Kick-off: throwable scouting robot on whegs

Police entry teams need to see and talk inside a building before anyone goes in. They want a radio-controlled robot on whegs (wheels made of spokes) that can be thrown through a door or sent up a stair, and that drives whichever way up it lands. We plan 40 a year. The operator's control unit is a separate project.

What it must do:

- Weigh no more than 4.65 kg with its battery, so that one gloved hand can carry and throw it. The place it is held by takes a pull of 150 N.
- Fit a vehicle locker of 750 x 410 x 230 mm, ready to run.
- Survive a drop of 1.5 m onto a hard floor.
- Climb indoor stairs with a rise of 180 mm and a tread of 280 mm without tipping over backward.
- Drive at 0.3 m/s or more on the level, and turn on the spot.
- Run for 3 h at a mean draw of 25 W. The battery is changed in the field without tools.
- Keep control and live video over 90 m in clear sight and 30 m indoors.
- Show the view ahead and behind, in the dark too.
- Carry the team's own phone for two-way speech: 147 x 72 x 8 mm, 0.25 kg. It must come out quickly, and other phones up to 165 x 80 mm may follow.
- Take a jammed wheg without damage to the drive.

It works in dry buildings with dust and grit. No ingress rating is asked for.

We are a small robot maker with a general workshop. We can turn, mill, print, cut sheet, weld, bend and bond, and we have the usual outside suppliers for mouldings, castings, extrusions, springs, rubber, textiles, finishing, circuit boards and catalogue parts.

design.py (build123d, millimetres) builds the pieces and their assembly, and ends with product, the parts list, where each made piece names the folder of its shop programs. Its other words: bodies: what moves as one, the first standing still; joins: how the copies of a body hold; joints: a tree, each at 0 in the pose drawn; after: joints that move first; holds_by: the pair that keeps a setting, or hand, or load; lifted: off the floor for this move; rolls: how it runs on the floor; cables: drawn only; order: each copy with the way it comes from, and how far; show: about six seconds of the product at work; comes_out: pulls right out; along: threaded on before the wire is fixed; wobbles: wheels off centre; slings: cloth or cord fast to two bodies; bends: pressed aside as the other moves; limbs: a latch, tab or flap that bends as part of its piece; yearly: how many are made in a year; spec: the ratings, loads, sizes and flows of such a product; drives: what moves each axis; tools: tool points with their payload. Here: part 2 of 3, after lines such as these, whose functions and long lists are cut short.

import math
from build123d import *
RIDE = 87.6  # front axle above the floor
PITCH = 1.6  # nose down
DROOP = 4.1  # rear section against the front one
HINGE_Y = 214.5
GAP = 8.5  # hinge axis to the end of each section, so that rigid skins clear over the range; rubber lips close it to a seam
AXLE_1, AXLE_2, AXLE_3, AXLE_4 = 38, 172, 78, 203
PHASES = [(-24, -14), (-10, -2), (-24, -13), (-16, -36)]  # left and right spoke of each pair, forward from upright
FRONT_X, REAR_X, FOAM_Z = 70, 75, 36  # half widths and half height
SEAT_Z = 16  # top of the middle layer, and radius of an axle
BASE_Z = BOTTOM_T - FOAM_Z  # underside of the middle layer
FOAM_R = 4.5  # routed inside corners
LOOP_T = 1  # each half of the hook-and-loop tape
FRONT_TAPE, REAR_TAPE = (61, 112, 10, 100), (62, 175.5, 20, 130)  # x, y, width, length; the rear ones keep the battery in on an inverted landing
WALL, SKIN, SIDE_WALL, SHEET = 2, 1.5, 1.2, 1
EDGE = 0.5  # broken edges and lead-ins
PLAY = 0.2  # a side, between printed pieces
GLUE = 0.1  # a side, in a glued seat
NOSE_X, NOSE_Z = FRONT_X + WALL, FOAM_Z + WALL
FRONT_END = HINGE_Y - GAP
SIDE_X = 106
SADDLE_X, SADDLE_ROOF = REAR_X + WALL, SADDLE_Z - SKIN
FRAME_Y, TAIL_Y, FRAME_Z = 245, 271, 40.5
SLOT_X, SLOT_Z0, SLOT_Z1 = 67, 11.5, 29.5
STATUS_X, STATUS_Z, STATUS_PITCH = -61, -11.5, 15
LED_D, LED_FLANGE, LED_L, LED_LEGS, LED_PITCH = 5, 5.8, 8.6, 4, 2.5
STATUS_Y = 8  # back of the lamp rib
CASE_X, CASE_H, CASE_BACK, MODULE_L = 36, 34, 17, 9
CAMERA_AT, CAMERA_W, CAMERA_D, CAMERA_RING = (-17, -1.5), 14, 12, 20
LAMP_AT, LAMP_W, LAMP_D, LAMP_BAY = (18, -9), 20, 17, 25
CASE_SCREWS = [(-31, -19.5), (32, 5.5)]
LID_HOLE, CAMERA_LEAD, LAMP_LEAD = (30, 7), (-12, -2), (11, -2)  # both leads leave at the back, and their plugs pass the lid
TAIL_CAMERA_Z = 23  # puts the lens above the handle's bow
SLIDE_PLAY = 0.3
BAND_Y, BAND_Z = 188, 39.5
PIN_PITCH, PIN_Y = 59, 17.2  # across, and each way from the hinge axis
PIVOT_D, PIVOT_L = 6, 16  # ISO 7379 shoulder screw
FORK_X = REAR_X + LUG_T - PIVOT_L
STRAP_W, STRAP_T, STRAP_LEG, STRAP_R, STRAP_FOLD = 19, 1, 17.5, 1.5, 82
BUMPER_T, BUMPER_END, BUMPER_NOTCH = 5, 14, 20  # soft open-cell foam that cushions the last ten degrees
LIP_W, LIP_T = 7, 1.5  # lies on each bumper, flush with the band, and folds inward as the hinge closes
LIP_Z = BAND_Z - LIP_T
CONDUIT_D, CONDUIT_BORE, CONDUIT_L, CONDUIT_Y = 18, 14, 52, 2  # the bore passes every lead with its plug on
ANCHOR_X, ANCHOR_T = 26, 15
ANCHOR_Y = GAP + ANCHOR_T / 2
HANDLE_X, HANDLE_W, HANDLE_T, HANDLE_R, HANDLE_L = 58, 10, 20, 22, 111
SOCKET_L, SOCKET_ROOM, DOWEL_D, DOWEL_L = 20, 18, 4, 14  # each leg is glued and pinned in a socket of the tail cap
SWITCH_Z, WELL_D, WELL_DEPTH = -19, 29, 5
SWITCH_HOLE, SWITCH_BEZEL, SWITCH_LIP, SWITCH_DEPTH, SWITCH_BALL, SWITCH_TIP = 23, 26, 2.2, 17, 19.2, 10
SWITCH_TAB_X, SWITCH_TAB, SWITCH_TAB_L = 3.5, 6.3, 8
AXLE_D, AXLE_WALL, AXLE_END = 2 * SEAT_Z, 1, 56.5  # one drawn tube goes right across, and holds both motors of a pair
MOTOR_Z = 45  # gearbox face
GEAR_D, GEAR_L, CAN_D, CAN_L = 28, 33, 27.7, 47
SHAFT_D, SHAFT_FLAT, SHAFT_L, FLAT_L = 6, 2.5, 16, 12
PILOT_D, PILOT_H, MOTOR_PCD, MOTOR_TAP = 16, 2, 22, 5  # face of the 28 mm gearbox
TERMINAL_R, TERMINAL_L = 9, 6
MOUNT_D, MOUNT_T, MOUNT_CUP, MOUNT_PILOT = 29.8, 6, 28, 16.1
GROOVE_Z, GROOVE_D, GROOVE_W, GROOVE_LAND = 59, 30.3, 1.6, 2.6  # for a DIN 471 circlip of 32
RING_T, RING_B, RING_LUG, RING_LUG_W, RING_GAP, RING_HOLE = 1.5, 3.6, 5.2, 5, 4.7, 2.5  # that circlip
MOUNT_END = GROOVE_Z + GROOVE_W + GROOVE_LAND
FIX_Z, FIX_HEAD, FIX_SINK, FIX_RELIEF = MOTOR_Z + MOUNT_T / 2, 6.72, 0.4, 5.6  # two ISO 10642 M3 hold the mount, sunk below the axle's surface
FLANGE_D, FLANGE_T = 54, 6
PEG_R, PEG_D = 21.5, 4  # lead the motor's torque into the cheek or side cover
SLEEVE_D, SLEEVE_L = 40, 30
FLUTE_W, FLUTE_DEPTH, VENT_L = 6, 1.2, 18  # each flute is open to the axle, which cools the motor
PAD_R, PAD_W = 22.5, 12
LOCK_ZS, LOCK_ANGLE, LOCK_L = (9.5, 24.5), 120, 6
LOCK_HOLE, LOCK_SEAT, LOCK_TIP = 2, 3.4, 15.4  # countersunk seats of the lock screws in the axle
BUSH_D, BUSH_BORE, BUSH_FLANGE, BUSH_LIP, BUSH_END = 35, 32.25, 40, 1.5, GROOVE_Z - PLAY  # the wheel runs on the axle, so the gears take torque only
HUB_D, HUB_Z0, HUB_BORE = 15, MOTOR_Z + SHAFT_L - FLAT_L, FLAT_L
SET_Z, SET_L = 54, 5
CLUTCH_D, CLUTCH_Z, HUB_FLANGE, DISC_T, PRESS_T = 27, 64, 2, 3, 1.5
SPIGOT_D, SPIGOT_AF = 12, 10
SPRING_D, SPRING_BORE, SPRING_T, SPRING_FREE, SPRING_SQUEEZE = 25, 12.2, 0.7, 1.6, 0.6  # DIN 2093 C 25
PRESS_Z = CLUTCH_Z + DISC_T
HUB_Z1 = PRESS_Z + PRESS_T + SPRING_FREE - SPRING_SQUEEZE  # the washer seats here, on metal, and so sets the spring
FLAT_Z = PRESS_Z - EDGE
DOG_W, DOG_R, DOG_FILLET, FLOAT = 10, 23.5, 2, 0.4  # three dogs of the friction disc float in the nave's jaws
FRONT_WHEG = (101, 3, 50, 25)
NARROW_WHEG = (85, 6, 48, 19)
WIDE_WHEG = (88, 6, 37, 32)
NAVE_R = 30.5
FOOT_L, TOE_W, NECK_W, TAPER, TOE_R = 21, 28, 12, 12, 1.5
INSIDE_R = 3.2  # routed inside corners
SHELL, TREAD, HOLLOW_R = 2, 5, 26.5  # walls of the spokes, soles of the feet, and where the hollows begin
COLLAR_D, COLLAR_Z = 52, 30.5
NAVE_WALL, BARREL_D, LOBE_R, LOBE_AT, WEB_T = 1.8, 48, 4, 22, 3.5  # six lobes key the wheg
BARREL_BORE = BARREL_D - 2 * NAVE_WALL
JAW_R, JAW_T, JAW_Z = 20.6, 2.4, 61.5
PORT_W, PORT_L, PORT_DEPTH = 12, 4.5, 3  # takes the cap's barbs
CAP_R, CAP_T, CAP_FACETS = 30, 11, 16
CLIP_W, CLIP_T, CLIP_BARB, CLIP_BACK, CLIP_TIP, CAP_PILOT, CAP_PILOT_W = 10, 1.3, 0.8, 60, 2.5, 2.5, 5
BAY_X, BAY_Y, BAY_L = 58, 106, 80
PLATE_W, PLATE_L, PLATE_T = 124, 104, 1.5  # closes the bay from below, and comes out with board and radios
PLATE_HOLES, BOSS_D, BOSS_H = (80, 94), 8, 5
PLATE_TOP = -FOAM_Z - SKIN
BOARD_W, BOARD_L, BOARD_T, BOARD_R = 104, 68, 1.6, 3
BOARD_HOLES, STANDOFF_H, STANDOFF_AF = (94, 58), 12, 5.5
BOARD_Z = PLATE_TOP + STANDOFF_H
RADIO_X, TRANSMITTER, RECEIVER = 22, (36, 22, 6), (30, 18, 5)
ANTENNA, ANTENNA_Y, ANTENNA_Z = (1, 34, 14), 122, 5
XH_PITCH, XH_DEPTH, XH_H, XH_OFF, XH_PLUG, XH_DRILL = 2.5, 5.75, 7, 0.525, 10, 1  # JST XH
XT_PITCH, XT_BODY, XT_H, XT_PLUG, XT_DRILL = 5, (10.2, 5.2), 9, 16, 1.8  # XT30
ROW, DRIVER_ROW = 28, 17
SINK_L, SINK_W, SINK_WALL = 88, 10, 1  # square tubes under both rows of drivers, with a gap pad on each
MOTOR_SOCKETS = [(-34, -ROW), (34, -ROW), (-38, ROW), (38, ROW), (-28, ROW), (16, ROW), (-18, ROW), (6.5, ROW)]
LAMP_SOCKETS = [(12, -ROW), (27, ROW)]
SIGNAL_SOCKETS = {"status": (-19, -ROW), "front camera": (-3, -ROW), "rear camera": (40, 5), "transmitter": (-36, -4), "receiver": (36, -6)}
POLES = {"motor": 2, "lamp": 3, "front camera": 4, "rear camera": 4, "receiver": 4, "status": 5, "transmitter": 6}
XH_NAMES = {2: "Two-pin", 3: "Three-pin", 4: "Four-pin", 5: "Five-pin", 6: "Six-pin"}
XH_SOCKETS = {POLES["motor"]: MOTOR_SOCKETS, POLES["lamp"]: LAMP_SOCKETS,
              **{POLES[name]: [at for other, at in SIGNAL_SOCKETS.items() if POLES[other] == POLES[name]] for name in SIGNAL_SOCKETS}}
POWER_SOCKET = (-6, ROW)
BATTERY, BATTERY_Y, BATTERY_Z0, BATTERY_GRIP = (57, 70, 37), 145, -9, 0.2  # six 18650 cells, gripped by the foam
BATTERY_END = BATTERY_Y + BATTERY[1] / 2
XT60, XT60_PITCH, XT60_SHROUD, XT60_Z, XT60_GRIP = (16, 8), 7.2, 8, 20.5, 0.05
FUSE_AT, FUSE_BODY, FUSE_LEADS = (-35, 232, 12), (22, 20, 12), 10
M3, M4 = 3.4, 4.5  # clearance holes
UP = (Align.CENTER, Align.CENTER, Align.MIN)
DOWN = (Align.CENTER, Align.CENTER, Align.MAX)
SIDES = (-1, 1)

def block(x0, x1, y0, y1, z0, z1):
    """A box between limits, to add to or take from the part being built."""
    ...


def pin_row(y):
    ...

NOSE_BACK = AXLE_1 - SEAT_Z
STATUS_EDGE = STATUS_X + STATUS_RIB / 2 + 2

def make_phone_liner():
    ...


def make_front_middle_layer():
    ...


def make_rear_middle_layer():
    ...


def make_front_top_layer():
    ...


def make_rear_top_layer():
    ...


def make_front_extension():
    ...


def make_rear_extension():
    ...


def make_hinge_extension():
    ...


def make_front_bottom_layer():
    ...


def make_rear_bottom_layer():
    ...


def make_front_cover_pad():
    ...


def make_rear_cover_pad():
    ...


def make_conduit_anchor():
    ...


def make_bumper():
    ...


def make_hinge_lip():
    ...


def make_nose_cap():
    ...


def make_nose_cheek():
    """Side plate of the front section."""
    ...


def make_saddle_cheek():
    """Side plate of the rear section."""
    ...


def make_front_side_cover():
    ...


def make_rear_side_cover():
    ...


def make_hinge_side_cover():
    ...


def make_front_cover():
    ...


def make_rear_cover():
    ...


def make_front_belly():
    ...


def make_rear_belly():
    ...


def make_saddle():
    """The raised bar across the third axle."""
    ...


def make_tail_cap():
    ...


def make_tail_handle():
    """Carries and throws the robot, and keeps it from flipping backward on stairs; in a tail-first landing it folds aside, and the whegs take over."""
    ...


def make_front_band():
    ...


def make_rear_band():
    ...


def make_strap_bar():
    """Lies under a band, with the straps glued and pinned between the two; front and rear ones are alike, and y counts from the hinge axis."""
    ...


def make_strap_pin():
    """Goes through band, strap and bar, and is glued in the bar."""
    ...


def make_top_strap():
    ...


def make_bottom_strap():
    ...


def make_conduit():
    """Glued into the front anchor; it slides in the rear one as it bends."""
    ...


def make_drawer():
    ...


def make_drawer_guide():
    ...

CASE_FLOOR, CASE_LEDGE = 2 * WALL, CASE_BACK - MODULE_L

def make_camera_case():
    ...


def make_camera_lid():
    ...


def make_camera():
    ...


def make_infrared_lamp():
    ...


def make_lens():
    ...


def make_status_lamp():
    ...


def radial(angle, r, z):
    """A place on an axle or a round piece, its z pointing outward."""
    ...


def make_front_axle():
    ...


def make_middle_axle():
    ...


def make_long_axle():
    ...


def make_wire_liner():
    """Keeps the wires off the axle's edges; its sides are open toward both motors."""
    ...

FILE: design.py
def make_motor_mount():
    """Screwed to the gearbox and into the axle's end; its circlip keeps the wheel on."""
    r, head, floor, pilot = MOUNT_D / 2, AXLE_D / 2, MOTOR_Z + MOUNT_T, MOUNT_PILOT / 2
    with BuildPart() as mount:
        with BuildSketch(Plane.XZ):
            Polygon((pilot, MOTOR_Z), (r - EDGE, MOTOR_Z), (r, MOTOR_Z + EDGE), (r, AXLE_END), (head, AXLE_END), (head, GROOVE_Z), (GROOVE_D / 2, GROOVE_Z), (GROOVE_D / 2, GROOVE_Z + GROOVE_W),
                    (head, GROOVE_Z + GROOVE_W), (head, MOUNT_END - EDGE), (head - EDGE, MOUNT_END), (MOUNT_CUP / 2, MOUNT_END), (MOUNT_CUP / 2, floor), (pilot, floor), align=None)
        revolve(axis=Axis.Z)
        with Locations((0, 0, floor)):
            with PolarLocations(MOTOR_PCD / 2, 4, 45):
                Cylinder(M3 / 2, MOUNT_T, align=DOWN, mode=Mode.SUBTRACT)
        with Locations(radial(0, r, FIX_Z), radial(180, r, FIX_Z)):
            CounterSinkHole(1.5, FIX_RELIEF / 2, r, 90)  # M3
        with Locations(radial(90, 0, SET_Z)):
            Cylinder(M4 / 2, AXLE_D, align=UP, mode=Mode.SUBTRACT)  # way to the hub's set screw
    return mount.part


def make_axle_sleeve():
    """Locates the axle on the skin, and the wheel on the axle; its screw pad looks along x."""
    bore = AXLE_D / 2 + PLAY
    with BuildPart() as sleeve:
        with BuildSketch(Plane.XZ):
            Polygon((0, 0), (FLANGE_D / 2, 0), (FLANGE_D / 2, FLANGE_T - 1), (FLANGE_D / 2 - 1, FLANGE_T), (SLEEVE_D / 2, FLANGE_T), (SLEEVE_D / 2, SLEEVE_L), (0, SLEEVE_L), align=None)
        revolve(axis=Axis.Z)
        add(block(0, PAD_R, -PAD_W / 2, PAD_W / 2, FLANGE_T - 1, SLEEVE_L - 1))
        with Locations((0, 0, FLANGE_T)):
            with PolarLocations(SLEEVE_D / 2, 4, 45):
                Box(2 * FLUTE_DEPTH, FLUTE_W, SLEEVE_L - FLANGE_T - 1, align=UP, mode=Mode.SUBTRACT)
        with Locations((0, 0, (FLANGE_T + SLEEVE_L) / 2 - EDGE)):
            with PolarLocations(bore, 4, 45):
                Box(SLEEVE_D - AXLE_D, FLUTE_W, VENT_L, mode=Mode.SUBTRACT)
        with BuildSketch(Plane.XZ):  # bore and the flange's recess
            Polygon((0, 0), (bore + EDGE, 0), (bore, EDGE), (bore, SLEEVE_L), (0, SLEEVE_L), align=None)
            with Locations((bore + WALL, 0)):
                Rectangle(FLANGE_D / 2 - bore - 2 * WALL, FLANGE_T - WALL, align=Align.MIN)
        revolve(axis=Axis.Z, mode=Mode.SUBTRACT)
        with PolarLocations(PEG_R, 3, 60):
            Box(FLANGE_D / 2 - bore - WALL, PEG_D + WALL, FLANGE_T - WALL, align=UP)
            Cylinder(PEG_D / 2, WALL, align=DOWN)
        chamfer(sleeve.edges().group_by(Axis.Z)[0], PLAY)
        with Locations(*[radial(0, PAD_R, z) for z in LOCK_ZS]):
            Cylinder(2, PAD_R - GEAR_D / 2, align=DOWN, mode=Mode.SUBTRACT)  # M3 heat-set inserts
    return sleeve.part


def make_wheel_hub():
    r, spigot, flange = HUB_D / 2, SPIGOT_D / 2, CLUTCH_Z - HUB_FLANGE
    with BuildPart() as hub:
        with BuildSketch(Plane.XZ):
            Polygon((0, HUB_Z0), (r - EDGE, HUB_Z0), (r, HUB_Z0 + EDGE), (r, flange), (CLUTCH_D / 2, flange), (CLUTCH_D / 2, CLUTCH_Z), (spigot, CLUTCH_Z),
                    (spigot, HUB_Z1 - PLAY), (spigot - PLAY, HUB_Z1), (0, HUB_Z1), align=None)
        revolve(axis=Axis.Z)
        with Locations(*[(0, s * (SPIGOT_AF + SPIGOT_D) / 2, FLAT_Z) for s in SIDES]):  # two flats key the pressure plate
            Box(SPIGOT_D, SPIGOT_D, SPIGOT_D, align=UP, mode=Mode.SUBTRACT)
        with Locations(Pos(0, 0, HUB_Z0) * Rot(180, 0, 0)):
            CounterSinkHole(SHAFT_D / 2, SHAFT_D / 2 + EDGE, HUB_BORE, 90)
        with Locations((0, 0, HUB_Z1)):
            Cylinder(2.5, HUB_Z1 - HUB_Z0, align=DOWN, mode=Mode.SUBTRACT)  # M5
        with Locations(radial(0, 0, SET_Z)):
            Cylinder(2, HUB_D, align=UP, mode=Mode.SUBTRACT)  # M4, onto the shaft's flat
    return hub.part


def make_friction_disc():
    with BuildPart() as disc:
        with BuildSketch() as star:
            Circle(CLUTCH_D / 2)
            with PolarLocations(DOG_R / 2, 3, 60):
                Rectangle(DOG_R, DOG_W)
            fillet([v for v in star.vertices() if math.hypot(v.X, v.Y) < CLUTCH_D / 2 + EDGE and abs(v.Y) > PLAY], DOG_FILLET)
            chamfer([v for v in star.vertices() if math.hypot(v.X, v.Y) > DOG_R], EDGE)
            Circle(SPIGOT_D / 2 + SLIDE_PLAY, mode=Mode.SUBTRACT)
        extrude(amount=DISC_T)
    return disc.part


def make_pressure_plate():
    with BuildPart() as plate:
        Cylinder(CLUTCH_D / 2, PRESS_T, align=UP)
        with BuildSketch():
            Circle((SPIGOT_D + SLIDE_PLAY) / 2)
            Rectangle(CLUTCH_D, SPIGOT_AF + SLIDE_PLAY, mode=Mode.INTERSECT)
        extrude(amount=PRESS_T, mode=Mode.SUBTRACT)
    return plate.part


def make_disc_spring():
    """As fitted, squeezed from its free height."""
    height = SPRING_FREE - SPRING_SQUEEZE
    with BuildPart() as spring:
        with BuildSketch(Plane.XZ):
            Polygon((SPRING_D / 2, 0), (SPRING_D / 2, SPRING_T), (SPRING_BORE / 2, height), (SPRING_BORE / 2, height - SPRING_T), align=None)
        revolve(axis=Axis.Z)
    return spring.part


def make_wheel_bush():
    """Greased on assembly."""
    r, bore, lip = BUSH_D / 2, BUSH_BORE / 2, BUSH_END - BUSH_LIP
    with BuildPart() as bush:
        with BuildSketch(Plane.XZ):
            Polygon((bore + SLIDE_PLAY, COLLAR_Z), (r - SLIDE_PLAY, COLLAR_Z), (r, COLLAR_Z + SLIDE_PLAY), (r, lip), (BUSH_FLANGE / 2, lip), (BUSH_FLANGE / 2, BUSH_END), (bore, BUSH_END),
                    (bore, COLLAR_Z + SLIDE_PLAY), align=None)
        revolve(axis=Axis.Z)
    return bush.part


def barrel(play=0):
    with BuildSketch() as section:
        Circle(BARREL_D / 2 + play)
        with PolarLocations(LOBE_AT, 6, 30):
            Circle(LOBE_R + play)
    return section.sketch


def nave(radius, spokes, z0, width):
    """Collar and barrel of a wheg."""
    z1, lip, seat, inside = z0 + width, BUSH_END - BUSH_LIP, BUSH_D / 2 + PLAY, BARREL_BORE / 2
    with BuildPart() as drum:
        with Locations((0, 0, COLLAR_Z)):
            Cylinder(COLLAR_D / 2, z0 - COLLAR_Z, align=UP)
        with BuildSketch(Plane.XY.offset(z0)):
            add(barrel())
        extrude(amount=width)
        with BuildSketch(Plane.XZ):  # two webs hold the bush
            Polygon((0, COLLAR_Z), (seat, COLLAR_Z), (seat, COLLAR_Z + WEB_T), (COLLAR_D / 2 - NAVE_WALL, COLLAR_Z + WEB_T), (COLLAR_D / 2 - NAVE_WALL, z0 - WALL), (inside, z0 - WALL),
                    (inside, lip - WEB_T), (seat, lip - WEB_T), (seat, lip), (inside, lip), (inside, z1 - EDGE), (inside + EDGE, z1), (0, z1), align=None)
        revolve(axis=Axis.Z, mode=Mode.SUBTRACT)
        with BuildSketch(Plane.XY.offset(JAW_Z)):  # jaws for the friction disc's dogs
            with PolarLocations(inside, 3, 60):
                Rectangle(DOG_W, DOG_W + 2 * (FLOAT + JAW_T))
            Circle(inside + EDGE, mode=Mode.INTERSECT)
            Circle(JAW_R, mode=Mode.SUBTRACT)
        extrude(amount=min(z1, PRESS_Z + 1) - JAW_Z)
        with Locations((0, 0, CLUTCH_Z - 1)):
            with PolarLocations(inside, 3, 60):
                Box(DOG_W, DOG_W + 2 * FLOAT, width, align=UP, mode=Mode.SUBTRACT)
        with Locations((0, 0, z1 - PORT_DEPTH)):
            with PolarLocations(inside, 3):
                Box(PORT_W, PORT_W, PORT_L, align=DOWN, mode=Mode.SUBTRACT)
    return drum.part


def make_front_nave():
    return nave(*FRONT_WHEG)


def make_narrow_nave():
    return nave(*NARROW_WHEG)


def make_wide_nave():
    return nave(*WIDE_WHEG)


def spoke_corners(radius, root, wall=0, sole=0):
    """Root, neck and toe of one side of a spoke, or of the hollow inside its walls."""
    neck, toe = radius - FOOT_L, math.sqrt(radius**2 - (TOE_W / 2) ** 2)
    taper, flare, end = math.tan(math.radians(TAPER)), (TOE_W - NECK_W) / 2 / (toe - neck), radius - sole if sole else toe
    waist = NECK_W / 2 - wall * math.hypot(1, flare)
    return [(root, waist + (neck - root) * taper), (neck, waist), (end, waist + (end - neck) * flare)]


def wheg_outline(radius, spokes):
    side = spoke_corners(radius, NAVE_R / 2)
    other = [(x, -y) for x, y in side]
    with BuildSketch() as spoke:
        with BuildLine():
            Polyline(*other[::-1], *side)
            ThreePointArc(side[-1], (radius, 0), other[-1])
        make_face()
    with BuildSketch() as star:
        Circle(NAVE_R)
        with PolarLocations(0, spokes):
            add(spoke.sketch)
        offset(amount=INSIDE_R)  # out and back, which rounds the inside corners
        offset(amount=-INSIDE_R)
        fillet([v for v in star.vertices() if math.hypot(v.X, v.Y) > radius - 1], TOE_R)
        add(barrel(GLUE), mode=Mode.SUBTRACT)
    return star.sketch


def wheg_hollow(radius):
    side = spoke_corners(radius, HOLLOW_R, SHELL, TREAD)
    with BuildSketch() as hollow:
        Polygon(*[(x, -y) for x, y in side], *side[::-1], align=None)
        fillet([v for v in hollow.vertices() if abs(v.Y) > NECK_W / 2], INSIDE_R)
    return hollow.sketch


def wheg(radius, spokes, z0, width):
    """One half; two are welded face to face on a hot plate, and located for it by their lobed bores. The spokes are the robot's tyres, and its springs: they fold in a landing."""
    hollow = wheg_hollow(radius)
    with BuildPart() as half:
        extrude(wheg_outline(radius, spokes), amount=width / 2, dir=(0, 0, 1))
        with BuildSketch(Plane.XY.offset(SHELL)):
            with PolarLocations(0, spokes):
                add(hollow)
        extrude(amount=width, mode=Mode.SUBTRACT)
    return half.part


def make_front_wheg():
    return wheg(*FRONT_WHEG)


def make_narrow_wheg():
    return wheg(*NARROW_WHEG)


def make_wide_wheg():
    return wheg(*WIDE_WHEG)


def make_hub_cap():
    r, roof, barb = BARREL_BORE / 2 - PLAY, CAP_T - SKIN, PLAY + CLIP_BARB
    crest = -PORT_DEPTH - barb / math.tan(math.radians(CLIP_BACK))
    with BuildPart() as clips:  # a ring with a barb, of which three tongues are kept; its sloping back lets go when the cap is prised
        with BuildSketch(Plane.XZ):
            Polygon((r - CLIP_T, roof), (r - CLIP_T, crest - CLIP_TIP), (r - PLAY, crest - CLIP_TIP), (r + barb, crest - EDGE), (r + barb, crest), (r, -PORT_DEPTH), (r, roof), align=None)
        revolve(axis=Axis.Z)
        with BuildSketch():
            with PolarLocations(r, 3):
                Rectangle(CLIP_W, CLIP_W)
        extrude(amount=CAP_T, both=True, mode=Mode.INTERSECT)
    with BuildPart() as cap:
        with BuildSketch():
            RegularPolygon(CAP_R, CAP_FACETS)
        extrude(amount=CAP_T)
        chamfer(cap.edges().filter_by(Axis.Z, reverse=True), EDGE)
        Cylinder(CAP_R - SKIN - EDGE, roof, align=UP, mode=Mode.SUBTRACT)
        with BuildSketch(Plane.XY.offset(roof)):  # six pilots between the clips and the nave's jaws
            with PolarLocations(r, 6, 30):
                Rectangle(CAP_PILOT_W, CAP_PILOT_W)
            Circle(r, mode=Mode.INTERSECT)
            Circle(r - CLIP_T, mode=Mode.SUBTRACT)
        extrude(amount=-roof - CAP_PILOT)
        add(clips.part)
    return cap.part


def make_gearbox():
    with BuildPart() as box:
        Cylinder(GEAR_D / 2, GEAR_L, align=DOWN)
        chamfer(box.edges().filter_by(GeomType.CIRCLE), 0.4)
        Cylinder(PILOT_D / 2, PILOT_H, align=UP)
        with PolarLocations(MOTOR_PCD / 2, 4, 45):
            Cylinder(1.5, MOTOR_TAP, align=DOWN, mode=Mode.SUBTRACT)
        Cylinder(SHAFT_D / 2 + 0.1, 2 * MOTOR_TAP, mode=Mode.SUBTRACT)
    return box.part


def make_motor():
    with BuildPart() as motor:
        with Locations((0, 0, -GEAR_L)):
            Cylinder(CAN_D / 2, CAN_L, align=DOWN)
        fillet(motor.edges().group_by(Axis.Z)[0], 0.8)
        with Locations((0, 0, -GEAR_L - CAN_L)):
            Cylinder(4.4, 2, align=DOWN)  # rear bearing
            with GridLocations(0, 2 * TERMINAL_R, 1, 2):
                Box(2.5, 0.5, TERMINAL_L, align=DOWN)
    return motor.part


def make_motor_shaft():
    with BuildPart() as shaft:
        with Locations((0, 0, SHAFT_L)):
            Cylinder(SHAFT_D / 2, SHAFT_L + MOTOR_TAP, align=DOWN)
        chamfer(shaft.edges().group_by(Axis.Z)[-1], 0.4)
        add(block(SHAFT_FLAT, SHAFT_D, -SHAFT_D, SHAFT_D, SHAFT_L - FLAT_L, SHAFT_L), mode=Mode.SUBTRACT)
    return shaft.part


# ======================================================================== electronics and supply
def make_heat_plate():
    with BuildPart() as plate:
        with BuildSketch():
            RectangleRounded(PLATE_W, PLATE_L, FOAM_R)
            for holes in (BOARD_HOLES, PLATE_HOLES):
                with GridLocations(*holes, 2, 2):
                    Circle(M3 / 2, mode=Mode.SUBTRACT)
        extrude(amount=PLATE_T)
    return plate.part


def make_heat_bar():
    with BuildPart() as bar:
        Box(SINK_L, SINK_W, SINK_W)
        Box(SINK_L, SINK_W - 2 * SINK_WALL, SINK_W - 2 * SINK_WALL, mode=Mode.SUBTRACT)
    return bar.part


def make_control_board():
    with BuildPart() as board:
        with BuildSketch():
            RectangleRounded(BOARD_W, BOARD_L, BOARD_R)
            with GridLocations(*BOARD_HOLES, 2, 2):
                Circle(1.6, mode=Mode.SUBTRACT)
            for places, pins, pitch, drill in (*[(spots, poles, XH_PITCH, XH_DRILL) for poles, spots in XH_SOCKETS.items()], ([POWER_SOCKET], 2, XT_PITCH, XT_DRILL)):
                with Locations(*places):
                    with GridLocations(pitch, 0, pins, 1):
                        Circle(drill / 2, mode=Mode.SUBTRACT)
        extrude(amount=BOARD_T)
    return board.part


def pole_x(name, k):
    """Pole k of a socket, counted from 0, from the socket's middle."""
    return (k - (POLES[name] - 1) / 2) * XH_PITCH


def xh_socket(pins):
    with BuildPart() as socket:
        with Locations((0, -XH_OFF, 0)):
            Box(pins * XH_PITCH + 2.4, XH_DEPTH, XH_H, align=UP)
        with Locations((0, -XH_OFF, 2)):
            Box(pins * XH_PITCH + 0.8, XH_DEPTH - 1.6, XH_H, align=UP, mode=Mode.SUBTRACT)
        with Locations((0, XH_DEPTH / 2 - XH_OFF, 3)):
            Box(1.4, 2, XH_H, align=UP, mode=Mode.SUBTRACT)  # keyway
        with GridLocations(XH_PITCH, 0, pins, 1):
            Box(0.64, 0.64, 3.4, align=DOWN)
    return socket.part


def xh_plug(pins):
    with BuildPart() as plug:
        with Locations((0, -XH_OFF, 2)):
            Box(pins * XH_PITCH + 0.7, XH_DEPTH - 1.7, XH_PLUG - 2, align=UP)
        with Locations((0, XH_DEPTH / 2 - XH_OFF - 1, 3.5)):
            Box(1.2, 2, XH_PLUG - 3.5, align=UP)  # key
    return plug.part


def make_power_socket():
    with BuildPart() as socket:
        Box(*XT_BODY, XT_H, align=UP)
        chamfer(socket.edges().filter_by(Axis.Z).group_by(Axis.X)[0], 1.2)  # keyed end
        with GridLocations(XT_PITCH, 0, 2, 1):
            Cylinder(0.8, 3, align=DOWN)
        with Locations((0.5, 0, XT_H)):
            Box(XT_BODY[0] - 2.4, XT_BODY[1] - 1.6, 5, align=DOWN, mode=Mode.SUBTRACT)
    return socket.part


def make_power_plug():
    with BuildPart() as plug:
        with Locations((0, 0, XT_H)):
            Box(*XT_BODY, XT_PLUG - XT_H, align=UP)
        chamfer(plug.edges().filter_by(Axis.Z).group_by(Axis.X)[0], 1.2)
        with Locations((0.5, 0, XT_H)):
            Box(XT_BODY[0] - 2.4, XT_BODY[1] - 1.6, 5, align=DOWN)
    return plug.part


def unit(length, width, height, corner=1):
    """A bought box that stands on z = 0."""
    with BuildPart() as box:
        Box(length, width, height, align=UP)
        if corner:
            fillet(box.edges().filter_by(Axis.Z), corner)
    return box.part


def make_battery():
    with BuildPart() as pack:
        with BuildSketch(Plane.XZ):
            with Locations((0, BATTERY_Z0 + BATTERY[2] / 2)):
                RectangleRounded(BATTERY[0], BATTERY[2], 9)
        extrude(amount=BATTERY[1])
        fillet(pack.faces().filter_by(Axis.Y).edges(), FOAM_R)
        with Locations(Plane.XZ * Pos(0, XT60_Z)):  # XT60 socket
            Box(*XT60, 2 * XT60_SHROUD)
            Box(XT60[0] - 2, XT60[1] - 2, XT60_SHROUD, align=DOWN, mode=Mode.SUBTRACT)
    return pack.part


def make_battery_plug():
    with BuildPart() as plug:
        Box(XT60[0] - 2, XT60[1] - 2 + XT60_GRIP, XT60_SHROUD, align=DOWN)
        Box(*XT60, XT60_SHROUD, align=UP)
    return plug.part


def make_fuse_holder():
    with BuildPart() as holder:
        add(unit(*FUSE_BODY, FOAM_R))
        with Locations((0, 0, FUSE_BODY[2])):
            Box(11, 3.8, 8, align=DOWN, mode=Mode.SUBTRACT)  # ISO 8820-3 mini blade fuse
    return holder.part


def make_switch_body():
    r = SWITCH_HOLE / 2 - 0.15
    tabs = [(0, s * SWITCH_TAB_X) for s in SIDES]
    with BuildPart() as body:
        Cylinder(SWITCH_BEZEL / 2, SWITCH_LIP, align=UP)
        fillet(body.edges().group_by(Axis.Z)[-1], SWITCH_LIP / 2)
        Cylinder(r, SWITCH_DEPTH, align=DOWN)
        with BuildSketch(Plane.XZ):  # sprung wings
            Polygon((r - 1, -0.8), (r - 1, 1 - SWITCH_DEPTH), (r - 0.2, 1 - SWITCH_DEPTH), (r + 0.9, -2.9), (r + 0.15, -0.8), align=None)
            mirror(about=Plane.YZ)
        extrude(amount=2.5, both=True)
        Sphere(SWITCH_BALL / 2 + 0.2, mode=Mode.SUBTRACT)
        with Locations(*[(x, y, -SWITCH_DEPTH) for x, y in tabs]):
            Box(SWITCH_TAB, 0.8, SWITCH_TAB_L, align=DOWN)
        with Locations(*[Location((x, y, 3 - SWITCH_DEPTH - SWITCH_TAB_L), (90, 0, 0)) for x, y in tabs]):
            Cylinder(SWITCH_TAB / 6, 2, mode=Mode.SUBTRACT)
    return body.part


def make_switch_rocker():
    r, top = SWITCH_BALL / 2, SWITCH_LIP - 0.2
    with BuildPart() as rocker:
        with Locations(Rot(SWITCH_TIP, 0, 0)):
            Sphere(r)
            with Locations((0, 0, -r / 2)):
                Box(2 * r, 2 * r, r, align=DOWN, mode=Mode.SUBTRACT)
            for side, align in ((1, Align.MIN), (-1, Align.MAX)):
                with Locations(Location((0, 0, top), (side * SWITCH_TIP, 0, 0))):
                    Box(3 * r, 3 * r, 2 * r, align=(Align.CENTER, align, Align.MIN), mode=Mode.SUBTRACT)
            with Locations(Location((0, 0, top), (SWITCH_TIP, 0, 0)) * Pos(0, r / 2)):
                Box(r / 12, r / 3, 0.4, mode=Mode.SUBTRACT)  # on mark
            with Locations(Location((0, 0, top), (-SWITCH_TIP, 0, 0)) * Pos(0, -r / 2)):
                Torus(r / 6, r / 24, mode=Mode.SUBTRACT)  # off mark
    return rocker.part


# ======================================================================== standard parts
def screw(d, length, head, height, key=0.0, dome=0.0):
    """Cap screw, or with a dome a button or pan head; without a key it has a cross recess."""
    with BuildPart() as part:
        Cylinder(head / 2, height, align=UP)
        if dome:
            fillet(part.edges().group_by(Axis.Z)[-1], dome)
        Cylinder(d / 2, length, align=DOWN)
        chamfer(part.edges().group_by(Axis.Z)[0], d / 10)
        with BuildSketch(Plane.XY.offset(height)):
            if key:
                RegularPolygon(key / 2, 6, major_radius=False)
            else:
                Rectangle(d, d / 5)
                Rectangle(d / 5, d)
        extrude(amount=-0.55 * height, mode=Mode.SUBTRACT)
    return part.part


def grub(d, length):
    with BuildPart() as part:
        Cylinder(d / 2, length, align=DOWN)
        chamfer(part.edges().group_by(Axis.Z)[0], d / 8)
        with BuildSketch():
            RegularPolygon(d / 4, 6, major_radius=False)
        extrude(amount=-0.6 * d, mode=Mode.SUBTRACT)
    return part.part


def make_mount_screw():
    d, length = 3, 6
    with BuildPart() as part:
        Cone(d / 2, FIX_HEAD / 2, (FIX_HEAD - d) / 2, align=DOWN)
        Cylinder(d / 2, length, align=DOWN)
        chamfer(part.edges().group_by(Axis.Z)[0], d / 10)
        with BuildSketch():
            RegularPolygon(d / 3, 6, major_radius=False)
        extrude(amount=-0.44 * d, mode=Mode.SUBTRACT)
    return part.part


def make_pivot_screw():
    m, thread, neck_d, neck_l = 5, 9.5, 3.86, 2.4
    with BuildPart() as part:
        with Locations((0, 0, PIVOT_L)):
            add(screw(PIVOT_D, PIVOT_L, 10, 4.5, 3))
        Cylinder(neck_d / 2, neck_l, align=DOWN)
        with Locations((0, 0, -neck_l)):
            Cylinder(m / 2, thread - neck_l, align=DOWN)
        chamfer(part.edges().group_by(Axis.Z)[0], EDGE)
    return part.part


def make_pivot_nut():
    with BuildPart() as nut:
        with BuildSketch():
            RegularPolygon(4, 6, major_radius=False)
        extrude(amount=4.7)
        Cylinder(3.6, 6.2, align=UP)
        Hole(2.5)
    return nut.part


def make_handle_pin():
    with BuildPart() as pin:
        Cylinder(DOWEL_D / 2, DOWEL_L, align=UP)
        chamfer(pin.edges().filter_by(GeomType.CIRCLE), DOWEL_D / 10)
    return pin.part


def make_circlip():
    inner, across = GROOVE_D / 2, (RING_GAP + RING_LUG_W) / 2
    with BuildPart() as ring:
        with BuildSketch() as flat:
            with Locations((0, 0.2 * RING_B)):  # it thins toward its lugs
                Circle(inner + 0.8 * RING_B)
            with Locations((-across, -0.6 * inner), (across, -0.6 * inner)):
                Rectangle(RING_LUG_W, inner + RING_LUG, align=(Align.CENTER, Align.MAX))
            Circle(inner + RING_LUG, mode=Mode.INTERSECT)
            Circle(inner, mode=Mode.SUBTRACT)
            Rectangle(RING_GAP, inner + 2 * RING_LUG, align=(Align.CENTER, Align.MAX), mode=Mode.SUBTRACT)
            fillet(flat.vertices(), 0.15 * RING_B)
            with Locations(*[(s * across, -math.sqrt((inner + RING_LUG - RING_HOLE) ** 2 - across**2)) for s in SIDES]):
                Circle(RING_HOLE / 2, mode=Mode.SUBTRACT)
        extrude(amount=RING_T)
    return ring.part


def insert(d, length):
    with BuildPart() as part:
        Cylinder(d / 2 + 0.5, length, align=DOWN)
        Hole(d / 2)
    return part.part


def make_wheel_washer():
    with BuildPart() as washer:
        Cylinder(7.5, 1, align=UP)
        fillet(washer.edges().group_by(Axis.Z)[-1], 0.2)
        Hole(2.65)
    return washer.part


def make_standoff():
    with BuildPart() as part:
        Cylinder(0.59 * STANDOFF_AF, STANDOFF_H, align=UP)
        chamfer(part.edges().filter_by(GeomType.CIRCLE), 0.08 * STANDOFF_AF)
        with BuildSketch():
            RegularPolygon(STANDOFF_AF / 2, 6, major_radius=False, rotation=30)
            Circle(1.5, mode=Mode.SUBTRACT)
        extrude(amount=STANDOFF_H, mode=Mode.INTERSECT)
    return part.part


# ======================================================================== places
FRONT = Pos(0, AXLE_1, RIDE) * Rot(PITCH, 0, 0) * Pos(0, -AXLE_1, 0)
HINGE = FRONT * Pos(0, HINGE_Y, 0)
REAR = HINGE * Rot(-DROOP, 0, 0)
MIDWAY = HINGE * Rot(-DROOP / 2, 0, 0) * Pos(0, 0, -ANCHOR_Y * math.sin(math.radians(DROOP / 2)))
FACES = (Rot(0, 0, 0), Rot(0, 180, 0))  # the robot is the same on top and underneath
FORWARD, BACKWARD = Rot(90, 0, 0), Rot(-90, 0, 0)  # turn a piece's z toward the nose, or toward the tail


def flank(section, x, y):
    """Left and right place on the body's side, z pointing outward and x to the tail."""
    return [section * Location(Plane((s * x, y, 0), x_dir=(0, 1, 0), z_dir=(s, 0, 0))) for s in SIDES]


AXLES = flank(FRONT, NOSE_X, AXLE_1) + flank(FRONT, SIDE_X, AXLE_2) + flank(REAR, SADDLE_X, AXLE_3) + flank(REAR, SIDE_X, AXLE_4)
WHEGS = [w for w in (FRONT_WHEG, NARROW_WHEG, WIDE_WHEG, NARROW_WHEG) for _ in SIDES]
TURNS = [s * (90 + phase) for phases in PHASES for s, phase in zip(SIDES, phases)]
WHEELS = [end * Rot(0, 0, turn) for end, turn in zip(AXLES, TURNS)]
HALVES = [(wheel * Pos(0, 0, z0 + width) * Rot(180, 0, 0), wheel * Pos(0, 0, z0)) for wheel, (_, _, z0, width) in zip(WHEELS, WHEGS)]  # outer and inner
TUBES = [FRONT * Pos(0, AXLE_1, 0), FRONT * Pos(0, AXLE_2, 0), REAR * Pos(0, AXLE_3, 0), REAR * Pos(0, AXLE_4, 0)]
HUBS = [end * Rot(0, 0, 90) for end in AXLES]  # set screw under the mount's access hole
SLEEVES = [end * Rot(0, 0, s * LOCK_ANGLE) for end, s in zip(AXLES, SIDES * 4)]
LOCKS = [sleeve * radial(0, PAD_R, z) for sleeve in SLEEVES for z in LOCK_ZS]
CASES = [FRONT, REAR * Pos(0, TAIL_Y, TAIL_CAMERA_Z) * Rot(0, 0, 180)]
CAMERAS = [case * Pos(CAMERA_AT[0], CASE_LEDGE, CAMERA_AT[1]) * FORWARD for case in CASES]
LAMPS = [case * Pos(LAMP_AT[0], CASE_LEDGE, LAMP_AT[1]) * FORWARD for case in CASES]
STATUS_ZS = [STATUS_Z + k * STATUS_PITCH for k in (1, 0, -1)]
PLATE = FRONT * Pos(0, BAY_Y, PLATE_TOP - PLATE_T)
BOARD = FRONT * Pos(0, BAY_Y, BOARD_Z)
CORNERS, PLATE_CORNERS = list(GridLocations(*BOARD_HOLES, 2, 2)), list(GridLocations(*PLATE_HOLES, 2, 2))

SOCKETS = {poles: [BOARD * Pos(x, y, BOARD_T) for x, y in spots] for poles, spots in XH_SOCKETS.items()}
POWER = BOARD * Pos(*POWER_SOCKET, BOARD_T) * Rot(0, 0, 180)
SWITCH = REAR * Pos(0, TAIL_Y - WELL_DEPTH, SWITCH_Z) * BACKWARD * Rot(0, 0, 90)
FUSE = REAR * Pos(FUSE_AT) * Pos(0, 0, -FUSE_BODY[2] / 2)
PIVOTS = flank(REAR, FORK_X, 0)
SINKS = [FRONT * Pos(0, BAY_Y + s * DRIVER_ROW, PLATE_TOP) for s in SIDES]
TAPES = [[section * Pos(s * x, y, FOAM_Z - LOOP_T) for s in SIDES] for section, (x, y, _, _) in ((FRONT, FRONT_TAPE), (REAR, REAR_TAPE))]
STRAPS = [[FRONT * face * Location(Plane((x, FRONT_END, FOAM_Z + STRAP_T / 2), x_dir=(0, 1, 0), z_dir=(1, 0, 0))) for x, _ in pin_row(0)] for face in FACES]
PINS = [section * face * Pos(*at, BAND_Z) for section, y in ((FRONT, HINGE_Y - PIN_Y), (REAR, PIN_Y)) for face in FACES for at in pin_row(y)]

if __name__ == "__main__":
    mount, sleeve, hub, bush, cap = make_motor_mount(), make_axle_sleeve(), make_wheel_hub(), make_wheel_bush(), make_hub_cap()
    gearbox, motor, shaft = make_gearbox(), make_motor(), make_motor_shaft()
    long_axle, liner, disc, pressure_plate, spring, circlip = make_long_axle(), make_wire_liner(), make_friction_disc(), make_pressure_plate(), make_disc_spring(), make_circlip()
    front_nave, narrow_nave, wide_nave = make_front_nave(), make_narrow_nave(), make_wide_nave()
    strap_bar, pivot_screw, pivot_nut, handle_pin = make_strap_bar(), make_pivot_screw(), make_pivot_nut(), make_handle_pin()
    heat_bar, gap_pad = make_heat_bar(), unit(SINK_L, SINK_W, STANDOFF_H - SINK_W, 0)
    front_wheg, narrow_wheg, wide_wheg = make_front_wheg(), make_narrow_wheg(), make_wide_wheg()
    front_extension, rear_extension, hinge_extension = make_front_extension(), make_rear_extension(), make_hinge_extension()
    front_side, rear_side, hinge_side = make_front_side_cover(), make_rear_side_cover(), make_hinge_side_cover()
    cheek, saddle_cheek = make_nose_cheek(), make_saddle_cheek()
    saddle, front_band, rear_band, bumper, lip = make_saddle(), make_front_band(), make_rear_band(), make_bumper(), make_hinge_lip()
    anchor, conduit, pin, top_strap, bottom_strap = make_conduit_anchor(), make_conduit(), make_strap_pin(), make_top_strap(), make_bottom_strap()
    case, lid, camera, lamp, lens, led = make_camera_case(), make_camera_lid(), make_camera(), make_infrared_lamp(), make_lens(), make_status_lamp()
    socket, plug = {poles: xh_socket(poles) for poles in SOCKETS}, {poles: xh_plug(poles) for poles in SOCKETS}
    front_tape, rear_tape, antenna, standoff = unit(*FRONT_TAPE[2:], LOOP_T), unit(*REAR_TAPE[2:], LOOP_T), unit(*ANTENNA, 0), make_standoff()
    face_screw, lock_screw, wheel_screw = screw(3, 10, 5.5, 3, 2.5), grub(3, LOCK_L), screw(5, 8, 9.5, 2.75, 3, 2.3)
    plate_screw, board_screw = screw(3, 8, 5.7, 1.65, 2, 1.4), screw(3, 6, 5.7, 1.65, 2, 1.4)
    mount_screw, lid_screw = make_mount_screw(), screw(2.2, 6.5, 4.2, 1.8, dome=0.8)
    set_screw, washer = grub(4, SET_L), make_wheel_washer()
    sleeve_insert, plate_insert = insert(3, 4), insert(3, BOSS_H)
    assembly = Compound(children=[
        FRONT * make_front_bottom_layer(),  # Front bottom layer-1
        FRONT * make_front_middle_layer(),  # Front middle layer-1
        FRONT * make_front_top_layer(),  # Front top layer-1
        REAR * make_rear_bottom_layer(),  # Rear bottom layer-1
        REAR * make_rear_middle_layer(),  # Rear middle layer-1
        REAR * make_rear_top_layer(),  # Rear top layer-1
        *[at * front_extension for at in AXLES[2:4]],  # Front extension
        *[at * rear_extension for at in AXLES[6:]],  # Rear extension
        *[at * hinge_extension for at in flank(REAR, SIDE_X, 0)],  # Hinge extension
        *[at * front_side for at in AXLES[2:4]],  # Front side cover
        *[at * rear_side for at in AXLES[6:]],  # Rear side cover
        *[at * hinge_side for at in flank(REAR, SIDE_X, 0)],  # Hinge side cover
        FRONT * make_nose_cap(),  # Nose cap-1
        *[at * cheek for at in AXLES[:2]],  # Nose cheek
        FRONT * make_front_belly(),  # Front belly-1
        REAR * make_rear_belly(),  # Rear belly-1
        FRONT * make_front_cover(),  # Front cover-1
        REAR * make_rear_cover(),  # Rear cover-1
        FRONT * make_front_cover_pad(),  # Front cover pad-1
        REAR * make_rear_cover_pad(),  # Rear cover pad-1
        *[at * Pos(0, 0, -LOOP_T) * front_tape for at in TAPES[0]],  # Front hook tape
        *[at * front_tape for at in TAPES[0]],  # Front loop tape
        *[at * Pos(0, 0, -LOOP_T) * rear_tape for at in TAPES[1]],  # Rear hook tape
        *[at * rear_tape for at in TAPES[1]],  # Rear loop tape
        *[REAR * face * saddle for face in FACES],  # Saddle
        *[at * saddle_cheek for at in AXLES[4:6]],  # Saddle cheek
        REAR * make_tail_cap(),  # Tail cap-1
        REAR * Pos(0, TAIL_Y, 0) * make_tail_handle(),  # Tail handle-1
        *[at * Pos(0, 0, -DOWEL_L / 2) * handle_pin for at in flank(REAR, HANDLE_X, TAIL_Y - SOCKET_L / 2)],  # Handle pin
        *[at * pivot_screw for at in PIVOTS],  # Pivot screw
        *[at * Rot(180, 0, 0) * pivot_nut for at in PIVOTS],  # Pivot nut
        *[MIDWAY * Pos(s * CONDUIT_D / 2, CONDUIT_Y, 0) * BACKWARD * conduit for s in SIDES],  # Conduit
        *[section * Pos(0, y, 0) * BACKWARD * anchor for section, y in ((HINGE, -ANCHOR_Y), (REAR, ANCHOR_Y))],  # Conduit anchor
        *[section * face * Pos(0, y, 0) * FORWARD * bumper for section, y in ((HINGE, BUMPER_T - GAP), (REAR, GAP)) for face in FACES],  # Bumper
        *[section * face * Pos(0, s * (GAP - LIP_W / 2), LIP_Z) * lip for section, s in ((HINGE, -1), (REAR, 1)) for face in FACES],  # Hinge lip
        *[at * top_strap for at in STRAPS[0]],  # Top strap
        *[at * bottom_strap for at in STRAPS[1]],  # Bottom strap
        *[FRONT * face * front_band for face in FACES],  # Front band
        *[REAR * face * rear_band for face in FACES],  # Rear band
        *[HINGE * Rot(0, 0, 180) * face * strap_bar for face in FACES],  # Front strap bar
        *[REAR * face * strap_bar for face in FACES],  # Rear strap bar
        *[at * pin for at in PINS],  # Strap pin
        FRONT * make_drawer_guide(),  # Drawer guide-1
        FRONT * make_drawer(),  # Drawer-1
        FRONT * make_phone_liner(),  # Phone liner-1
        *[at * case for at in CASES],  # Camera case
        *[at * lid for at in CASES],  # Camera lid
        *[at * Pos(x, CASE_BACK + SKIN, z) * BACKWARD * lid_screw for at in CASES for x, z in CASE_SCREWS],  # Lid screw
        *[at * camera for at in CAMERAS],  # Camera
        *[at * Pos(0, 0, CASE_LEDGE - WALL - 1) * lens for at in CAMERAS],  # Camera lens
        *[at * lamp for at in LAMPS],  # Infrared lamp
        *[at * Pos(0, 0, CASE_LEDGE - WALL - 1) * lens for at in LAMPS],  # Lamp lens
        *[FRONT * Pos(STATUS_X, STATUS_Y + 1, z) * FORWARD * led for z in STATUS_ZS],  # Status lamp
        TUBES[0] * make_front_axle(),  # Front axle-1
        TUBES[2] * make_middle_axle(),  # Middle axle-1
        *[at * long_axle for at in TUBES[1::2]],  # Long axle
        *[at * liner for at in TUBES],  # Wire liner
        *[at * mount for at in AXLES],  # Motor mount
        *[at * radial(angle, AXLE_D / 2 - FIX_SINK, FIX_Z) * mount_screw for at in AXLES for angle in (0, 180)],  # Mount screw
        *[at * Pos(0, 0, MOTOR_Z) * gearbox for at in AXLES],  # Gearbox
        *[at * Pos(0, 0, MOTOR_Z) * motor for at in AXLES],  # Motor
        *[at * Pos(0, 0, MOTOR_Z) * shaft for at in HUBS],  # Motor shaft
        *[at * Pos(0, 0, MOTOR_Z + MOUNT_T) * hole * face_screw for at in AXLES for hole in PolarLocations(MOTOR_PCD / 2, 4, 45)],  # Motor screw
        *[at * hub for at in HUBS],  # Wheel hub
        *[at * radial(0, SHAFT_FLAT + SET_L, SET_Z) * set_screw for at in HUBS],  # Set screw
        *[at * sleeve for at in SLEEVES],  # Axle sleeve
        *[at * sleeve_insert for at in LOCKS],  # Sleeve insert
        *[at * Pos(0, 0, LOCK_TIP + LOCK_L - PAD_R) * lock_screw for at in LOCKS],  # Lock screw
        *[at * bush for at in WHEELS],  # Wheel bush
        *[at * front_nave for at in WHEELS[:2]],  # Front nave
        *[at * narrow_nave for at in WHEELS[2:4] + WHEELS[6:]],  # Narrow nave
        *[at * wide_nave for at in WHEELS[4:6]],  # Wide nave
        *[at * front_wheg for at, _ in HALVES[:2]],  # Front wheg
        *[at * front_wheg for _, at in HALVES[:2]],  # Front wheg back
        *[at * narrow_wheg for at, _ in HALVES[2:4] + HALVES[6:]],  # Narrow wheg
        *[at * narrow_wheg for _, at in HALVES[2:4] + HALVES[6:]],  # Narrow wheg back
        *[at * wide_wheg for at, _ in HALVES[4:6]],  # Wide wheg
        *[at * wide_wheg for _, at in HALVES[4:6]],  # Wide wheg back
        *[at * Pos(0, 0, GROOVE_Z + GROOVE_W - RING_T) * circlip for at in AXLES],  # Circlip
        *[at * Pos(0, 0, CLUTCH_Z) * disc for at in WHEELS],  # Friction disc
        *[at * Pos(0, 0, PRESS_Z) * pressure_plate for at in HUBS],  # Pressure plate
        *[at * Pos(0, 0, PRESS_Z + PRESS_T) * spring for at in HUBS],  # Disc spring
        *[at * Pos(0, 0, HUB_Z1) * washer for at in HUBS],  # Wheel washer
        *[at * Pos(0, 0, HUB_Z1 + 1) * wheel_screw for at in HUBS],  # Wheel screw
        *[at * Pos(0, 0, z0 + width) * cap for at, (_, _, z0, width) in zip(WHEELS, WHEGS)],  # Hub cap
        PLATE * make_heat_plate(),  # Heat plate-1
        *[at * Pos(0, 0, SINK_W / 2) * heat_bar for at in SINKS],  # Heat bar
        *[at * Pos(0, 0, SINK_W) * gap_pad for at in SINKS],  # Gap pad
        *[PLATE * at * Pos(0, 0, PLATE_T) * standoff for at in CORNERS],  # Standoff
        *[PLATE * at * Rot(180, 0, 0) * board_screw for at in CORNERS],  # Standoff screw
        *[PLATE * at * Pos(0, 0, PLATE_T + SKIN + BOSS_H) * plate_insert for at in PLATE_CORNERS],  # Plate insert
        *[PLATE * at * Rot(180, 0, 0) * plate_screw for at in PLATE_CORNERS],  # Plate screw
        PLATE * Pos(-RADIO_X, 0, PLATE_T) * unit(*TRANSMITTER),  # Video transmitter-1
        PLATE * Pos(RADIO_X, 0, PLATE_T) * unit(*RECEIVER),  # Receiver-1
        FRONT * Pos(ANTENNA[0] / 2 - BAY_X, ANTENNA_Y, ANTENNA_Z - ANTENNA[2] / 2) * antenna,  # Video antenna-1
        FRONT * Pos(BAY_X - ANTENNA[0] / 2, ANTENNA_Y, ANTENNA_Z - ANTENNA[2] / 2) * antenna,  # Control antenna-1
        BOARD * make_control_board(),  # Control board-1
        *[BOARD * at * Pos(0, 0, BOARD_T) * board_screw for at in CORNERS],  # Board screw
        *[at * socket[2] for at in SOCKETS[2]],  # Two-pin socket
        *[at * plug[2] for at in SOCKETS[2]],  # Two-pin plug
        *[at * socket[3] for at in SOCKETS[3]],  # Three-pin socket
        *[at * plug[3] for at in SOCKETS[3]],  # Three-pin plug
        *[at * socket[4] for at in SOCKETS[4]],  # Four-pin socket
        *[at * plug[4] for at in SOCKETS[4]],  # Four-pin plug
        *[at * socket[5] for at in SOCKETS[5]],  # Five-pin socket
        *[at * plug[5] for at in SOCKETS[5]],  # Five-pin plug
        *[at * socket[6] for at in SOCKETS[6]],  # Six-pin socket
        *[at * plug[6] for at in SOCKETS[6]],  # Six-pin plug
        POWER * make_power_socket(),  # Power socket-1
        POWER * make_power_plug(),  # Power plug-1
        REAR * Pos(0, BATTERY_END, 0) * make_battery(),  # Battery-1
        REAR * Pos(0, BATTERY_END + XT60_SHROUD, XT60_Z) * BACKWARD * make_battery_plug(),  # Battery plug-1
        FUSE * make_fuse_holder(),  # Fuse holder-1
        FUSE * Pos(0, 0, FUSE_BODY[2] - 8) * unit(11, 3.8, 16, 0),  # Fuse-1
        SWITCH * make_switch_body(),  # Main switch-1
        SWITCH * make_switch_rocker(),  # Switch rocker-1
    ])


# ======================================================================== wiring
def front(*p):
    return "front", (FRONT * Pos(*p)).position


def rear(*p):
    return "rear", (REAR * Pos(*p)).position


def way(section, *v):
    """A section's direction in the product's frame."""
    return list((section * Pos(*v)).position - section.position)


def lead(d, colour, *corners):
    """A cable through corners, each rounded to three and a half diameters."""
    points = [p for _, p in corners]
    ways = [(b - a).normalized() for a, b in zip(points, points[1:])]
    through = [[corners[0][0], points[0], ways[0]]]
    for (body, p), a, b in zip(corners[1:], ways, ways[1:]):
        cut = 3.5 * d * math.tan(math.radians(a.get_angle(b)) / 2)
        through += [[body, at, to] for at, to in ((p - a * cut, a), (p + b * cut, b)) if (at - through[-1][1]).length > 0.5 and (at - points[-1]).length > 0.5]
    through.append([corners[-1][0], points[-1], ways[-1]])
    return {"d": d, "finish": colour, "through": [[body, list(at), list(to)] for body, at, to in through]}


MOTOR_WIRE, POWER_WIRE, SIGNAL_WIRE, LAMP_WIRE, STATUS_WIRE, COAX = 1.6, 2.8, 2.4, 2, 1.4, 1.2  # 0.35 mm2 to the motors, 1.5 mm2 from the battery
COLOURS = {1: "red rubber", -1: "black rubber"}
TERMINAL_Z = MOTOR_Z - GEAR_L - CAN_L - TERMINAL_L
WIRE_TURN = 4  # straight run onto a motor's terminal
WIRE_Z, WAY_Z = -13.5, -3.5  # on the floor of the channels, and low in an axle's wire way
BAY_FRONT, BAY_BACK = BAY_Y - BAY_L / 2, BAY_Y + BAY_L / 2
LANES = {(-1, 1): -10.5, (-1, -1): -8.7, "plus": -5.8, "minus": -2.2, "lamp": 1.2, "camera": 3.8, (1, -1): 7, (1, 1): 9.5}  # side by side under the battery


def from_plug(at, z, pin=0, top=XH_PLUG):
    """Up from a plug on the board to the height z."""
    x, y = at[0] + pin, BAY_Y + at[1]
    return [front(x, y, BOARD_Z + BOARD_T + top), front(x, y, z)]


def across_hinge(side, x=0.0, z=0.0):
    """Through the second axle and a conduit."""
    x += side * CONDUIT_D / 2
    return [front(x, BAY_BACK + 4, z), front(x, FRONT_END - ANCHOR_T, z), rear(x, CONDUIT_Y + CONDUIT_L / 2 + 6, z)]


def under_battery(lane):
    """Through the third axle, then down to the floor of the channel."""
    x = LANES[lane]
    return [rear(x, AXLE_3 - SEAT_Z, WAY_Z), rear(x, AXLE_3 + SEAT_Z + 2, WAY_Z), rear(x, BATTERY_END - BATTERY[1] + 1, WIRE_Z)]


def to_tail(lane):
    """On from the battery, under the fourth axle."""
    x = LANES[lane]
    return [*under_battery(lane), rear(x, BATTERY_END - 4, WIRE_Z), rear(x, AXLE_4 - 8, SWITCH_Z)]


def motor_wire(k, pole):
    """From the board to the upper (1) or lower (-1) terminal of motor k; the red one leaves pin 2."""
    s, z, level = SIDES[k % 2], pole * TERMINAL_R, 3 * pole
    on, y = (front, rear)[k // 4], (AXLE_1, AXLE_2, AXLE_3, AXLE_4)[k // 2]
    tip, pin = s * ((NOSE_X, SIDE_X, SADDLE_X, SIDE_X)[k // 2] + TERMINAL_Z), pole * XH_PITCH / 2
    if k < 4:
        x = s * (8, 15)[k // 2]
        run = [*from_plug(MOTOR_SOCKETS[k], level, pin), front(x, (BAY_FRONT - 2, BAY_BACK + 2)[k // 2], level), front(x, y, level)]
    else:
        angle = math.radians(pole * (112.5, 67.5, 157.5, 22.5)[k - 4])
        x, height = 5.3 * math.cos(angle), 5.3 * math.sin(angle)
        run = [*from_plug(MOTOR_SOCKETS[k], height, pin), *across_hinge(-1, x, height)]
        if k < 6:
            run += [rear(x - CONDUIT_D / 2, y, level)]
        else:
            x = LANES[s, pole]
            run += [*under_battery((s, pole)), rear(x, BATTERY_END - 4, WIRE_Z), rear(x, y - SEAT_Z, WAY_Z), rear(x, y, level)]
    return lead(MOTOR_WIRE, COLOURS[pole], *run, on(tip - s * WIRE_TURN, y, z), on(tip, y, z))


def to_front_case(at):
    """Through the first axle and the lid, into the back of a module."""
    return [front(at[0], BAY_FRONT, at[1]), front(at[0], CASE_BACK, at[1])]


def to_rear_case(lane, at):
    x, y, z = -at[0], FUSE_AT[1], TAIL_CAMERA_Z + at[1]  # up between the fuse's leads
    return [*to_tail(lane), rear(LANES[lane], AXLE_4 + SEAT_Z, SWITCH_Z), rear(x, y, SWITCH_Z), rear(x, y, z), rear(x, TAIL_Y - CASE_BACK, z)]


def status_wires():
    """A wire to each lamp's anode, and a return that is linked down the three cathodes."""
    at, y, leg, wires = SIGNAL_SOCKETS["status"], (CASE_BACK + SKIN + NOSE_BACK) / 2, STATUS_Y + 1 + LED_LEGS, []
    anode, cathode, over = STATUS_X + LED_PITCH / 2, STATUS_X - LED_PITCH / 2, SLOT_Z0 - 2
    for k, z in enumerate(STATUS_ZS):
        height, rise = 2 - 3 * k, [front(anode, y, WIRE_Z)] if z < WIRE_Z else []
        wires.append(lead(STATUS_WIRE, "white rubber", *from_plug(at, height, pole_x("status", k)), front(-4, BAY_FRONT, height), front(-4, y, height), *rise, front(anode, y, z), front(anode, leg, z)))
    wires.append(lead(STATUS_WIRE, COLOURS[-1], *from_plug(at, 5, pole_x("status", len(STATUS_ZS))), front(-4, BAY_FRONT, 5), front(-4, y, 5), front(STATUS_EDGE, y, over), front(cathode, leg, over), front(cathode, leg, STATUS_ZS[0])))
    return wires + [lead(STATUS_WIRE, COLOURS[-1], front(cathode, leg, a), front(cathode, leg, b)) for a, b in zip(STATUS_ZS, STATUS_ZS[1:])]


def radio_wires(s, name, size):
    """The four wires and the antenna cable of a radio on the heat plate."""
    at, x, z, gap = SIGNAL_SOCKETS[name], s * (RADIO_X + size[0] / 2), PLATE_TOP + size[2] / 2, s * (BAY_X - WALL + BOARD_W / 2) / 2
    wires, mast = [], s * (BAY_X - 0.7)
    for k, colour in enumerate(("red", "black", "yellow", "white")):
        pin, y, top = pole_x(name, k), BAY_Y + at[1] + (k - 1.5) * STATUS_WIRE, -s * (k - 1.5) * STATUS_WIRE
        wires.append(lead(COAX, f"{colour} rubber", *from_plug(at, top, pin), front(gap, y, top), front(gap, y, z), front(x, y, z)))
    return [*wires, lead(COAX, "black rubber", front(x, BAY_Y + 6, z), front(gap, BAY_Y + 6, z), front(gap, BAY_Y + 6, BASE_Z), front(mast, BAY_Y + 6, WIRE_Z), front(mast, BAY_Y + 6, ANTENNA_Z - ANTENNA[2] / 2))]


PLUG_END, TAB_Y = BATTERY_END + 2 * XT60_SHROUD, TAIL_Y - WELL_DEPTH - SWITCH_DEPTH - SWITCH_TAB_L
FUSE_X, FUSE_IN, FUSE_OUT, FUSE_Z = FUSE_AT[0] + FUSE_BODY[0] / 2, FUSE_AT[1] - FUSE_LEADS / 2, FUSE_AT[1] + FUSE_LEADS / 2, FUSE_AT[2] + 3
WIRING = [
    *[motor_wire(k, pole) for k in range(8) for pole in (1, -1)],
    lead(POWER_WIRE, COLOURS[1], rear(-XT60_PITCH / 2, PLUG_END, XT60_Z), rear(-XT60_PITCH / 2, AXLE_4 + 4, XT60_Z), rear(-XT60_PITCH / 2, FUSE_IN, FUSE_Z), rear(FUSE_X, FUSE_IN, FUSE_Z)),
    lead(POWER_WIRE, COLOURS[1], rear(FUSE_X, FUSE_OUT, FUSE_Z), rear(-6, FUSE_OUT, FUSE_Z), rear(SWITCH_TAB_X, TAB_Y - 16, SWITCH_Z), rear(SWITCH_TAB_X, TAB_Y, SWITCH_Z)),
    lead(POWER_WIRE, COLOURS[1], *from_plug(POWER_SOCKET, 5, -XT_PITCH / 2, XT_PLUG), front(-10.7, AXLE_2 - SEAT_Z, 3), *across_hinge(-1, -1.7)[1:], *to_tail("plus"), rear(LANES["plus"], AXLE_4 + SEAT_Z, SWITCH_Z),
         rear(-SWITCH_TAB_X, TAB_Y - 6, SWITCH_Z), rear(-SWITCH_TAB_X, TAB_Y, SWITCH_Z)),
    lead(POWER_WIRE, COLOURS[-1], *from_plug(POWER_SOCKET, 5, XT_PITCH / 2, XT_PLUG), front(-7.3, AXLE_2 - SEAT_Z, 3), *across_hinge(-1, 1.7)[1:], *to_tail("minus"), rear(LANES["minus"], AXLE_4 + 8, SWITCH_Z),
         rear(7, FUSE_AT[1], SWITCH_Z), rear(7, FUSE_AT[1], XT60_Z), rear(XT60_PITCH / 2, AXLE_4, XT60_Z), rear(XT60_PITCH / 2, PLUG_END, XT60_Z)),
    lead(SIGNAL_WIRE, "yellow rubber", *from_plug(SIGNAL_SOCKETS["front camera"], CAMERA_LEAD[1]), *to_front_case(CAMERA_LEAD)),
    lead(LAMP_WIRE, "grey rubber", *from_plug(LAMP_SOCKETS[0], LAMP_LEAD[1]), *to_front_case(LAMP_LEAD)),
    lead(SIGNAL_WIRE, "yellow rubber", *from_plug(SIGNAL_SOCKETS["rear camera"], 6), *across_hinge(1, 1.5), *to_rear_case("camera", CAMERA_LEAD)),
    lead(LAMP_WIRE, "grey rubber", *from_plug(LAMP_SOCKETS[1], 0), *across_hinge(1, -1.5), *to_rear_case("lamp", LAMP_LEAD)),
    *status_wires(),
    *radio_wires(-1, "transmitter", TRANSMITTER), *radio_wires(1, "receiver", RECEIVER)]


# ======================================================================== product
def copies(name, *numbers):
    return [f"{name}-{n}" for n in numbers]


def xh_copies(part):
    return [f"{XH_NAMES[poles]} {part}-{k + 1}" for poles, spots in XH_SOCKETS.items() for k in range(len(spots))]


def put(names, section, direction, travel):
    return {"put": [names] if isinstance(names, str) else names, "from": way(section, *direction), "travel": travel}


def made(name, material, finish, **more):
    return {name: {"folder": name.lower().replace(" ", "_"), "material": material, "finish": finish, **more}}


def bought(name, material, finish, grams, **more):
    return {"bought": name, "material": material, "finish": finish, "grams": grams, **more}


def tapped(d, pitch, start, end):
    return {"male": False, "d": d, "pitch": pitch, "from": list(start), "to": list(end)}


ABOVE, BELOW, AHEAD, BEHIND = (0, 0, 1), (0, 0, -1), (0, -1, 0), (0, 1, 0)
OUTSIDE, INSIDE = ABOVE, BELOW  # along an axle
DRIVES = [f"{side} wheel {n}" for n in (1, 2, 3, 4) for side in ("left", "right")]
WHEG_COPIES = copies("Front wheg", 1, 2) + copies("Narrow wheg", 1, 2) + copies("Wide wheg", 1, 2) + copies("Narrow wheg", 3, 4)
BACK_COPIES, NAVE_COPIES = ([c.replace("wheg", name) for c in WHEG_COPIES] for name in ("wheg back", "nave"))
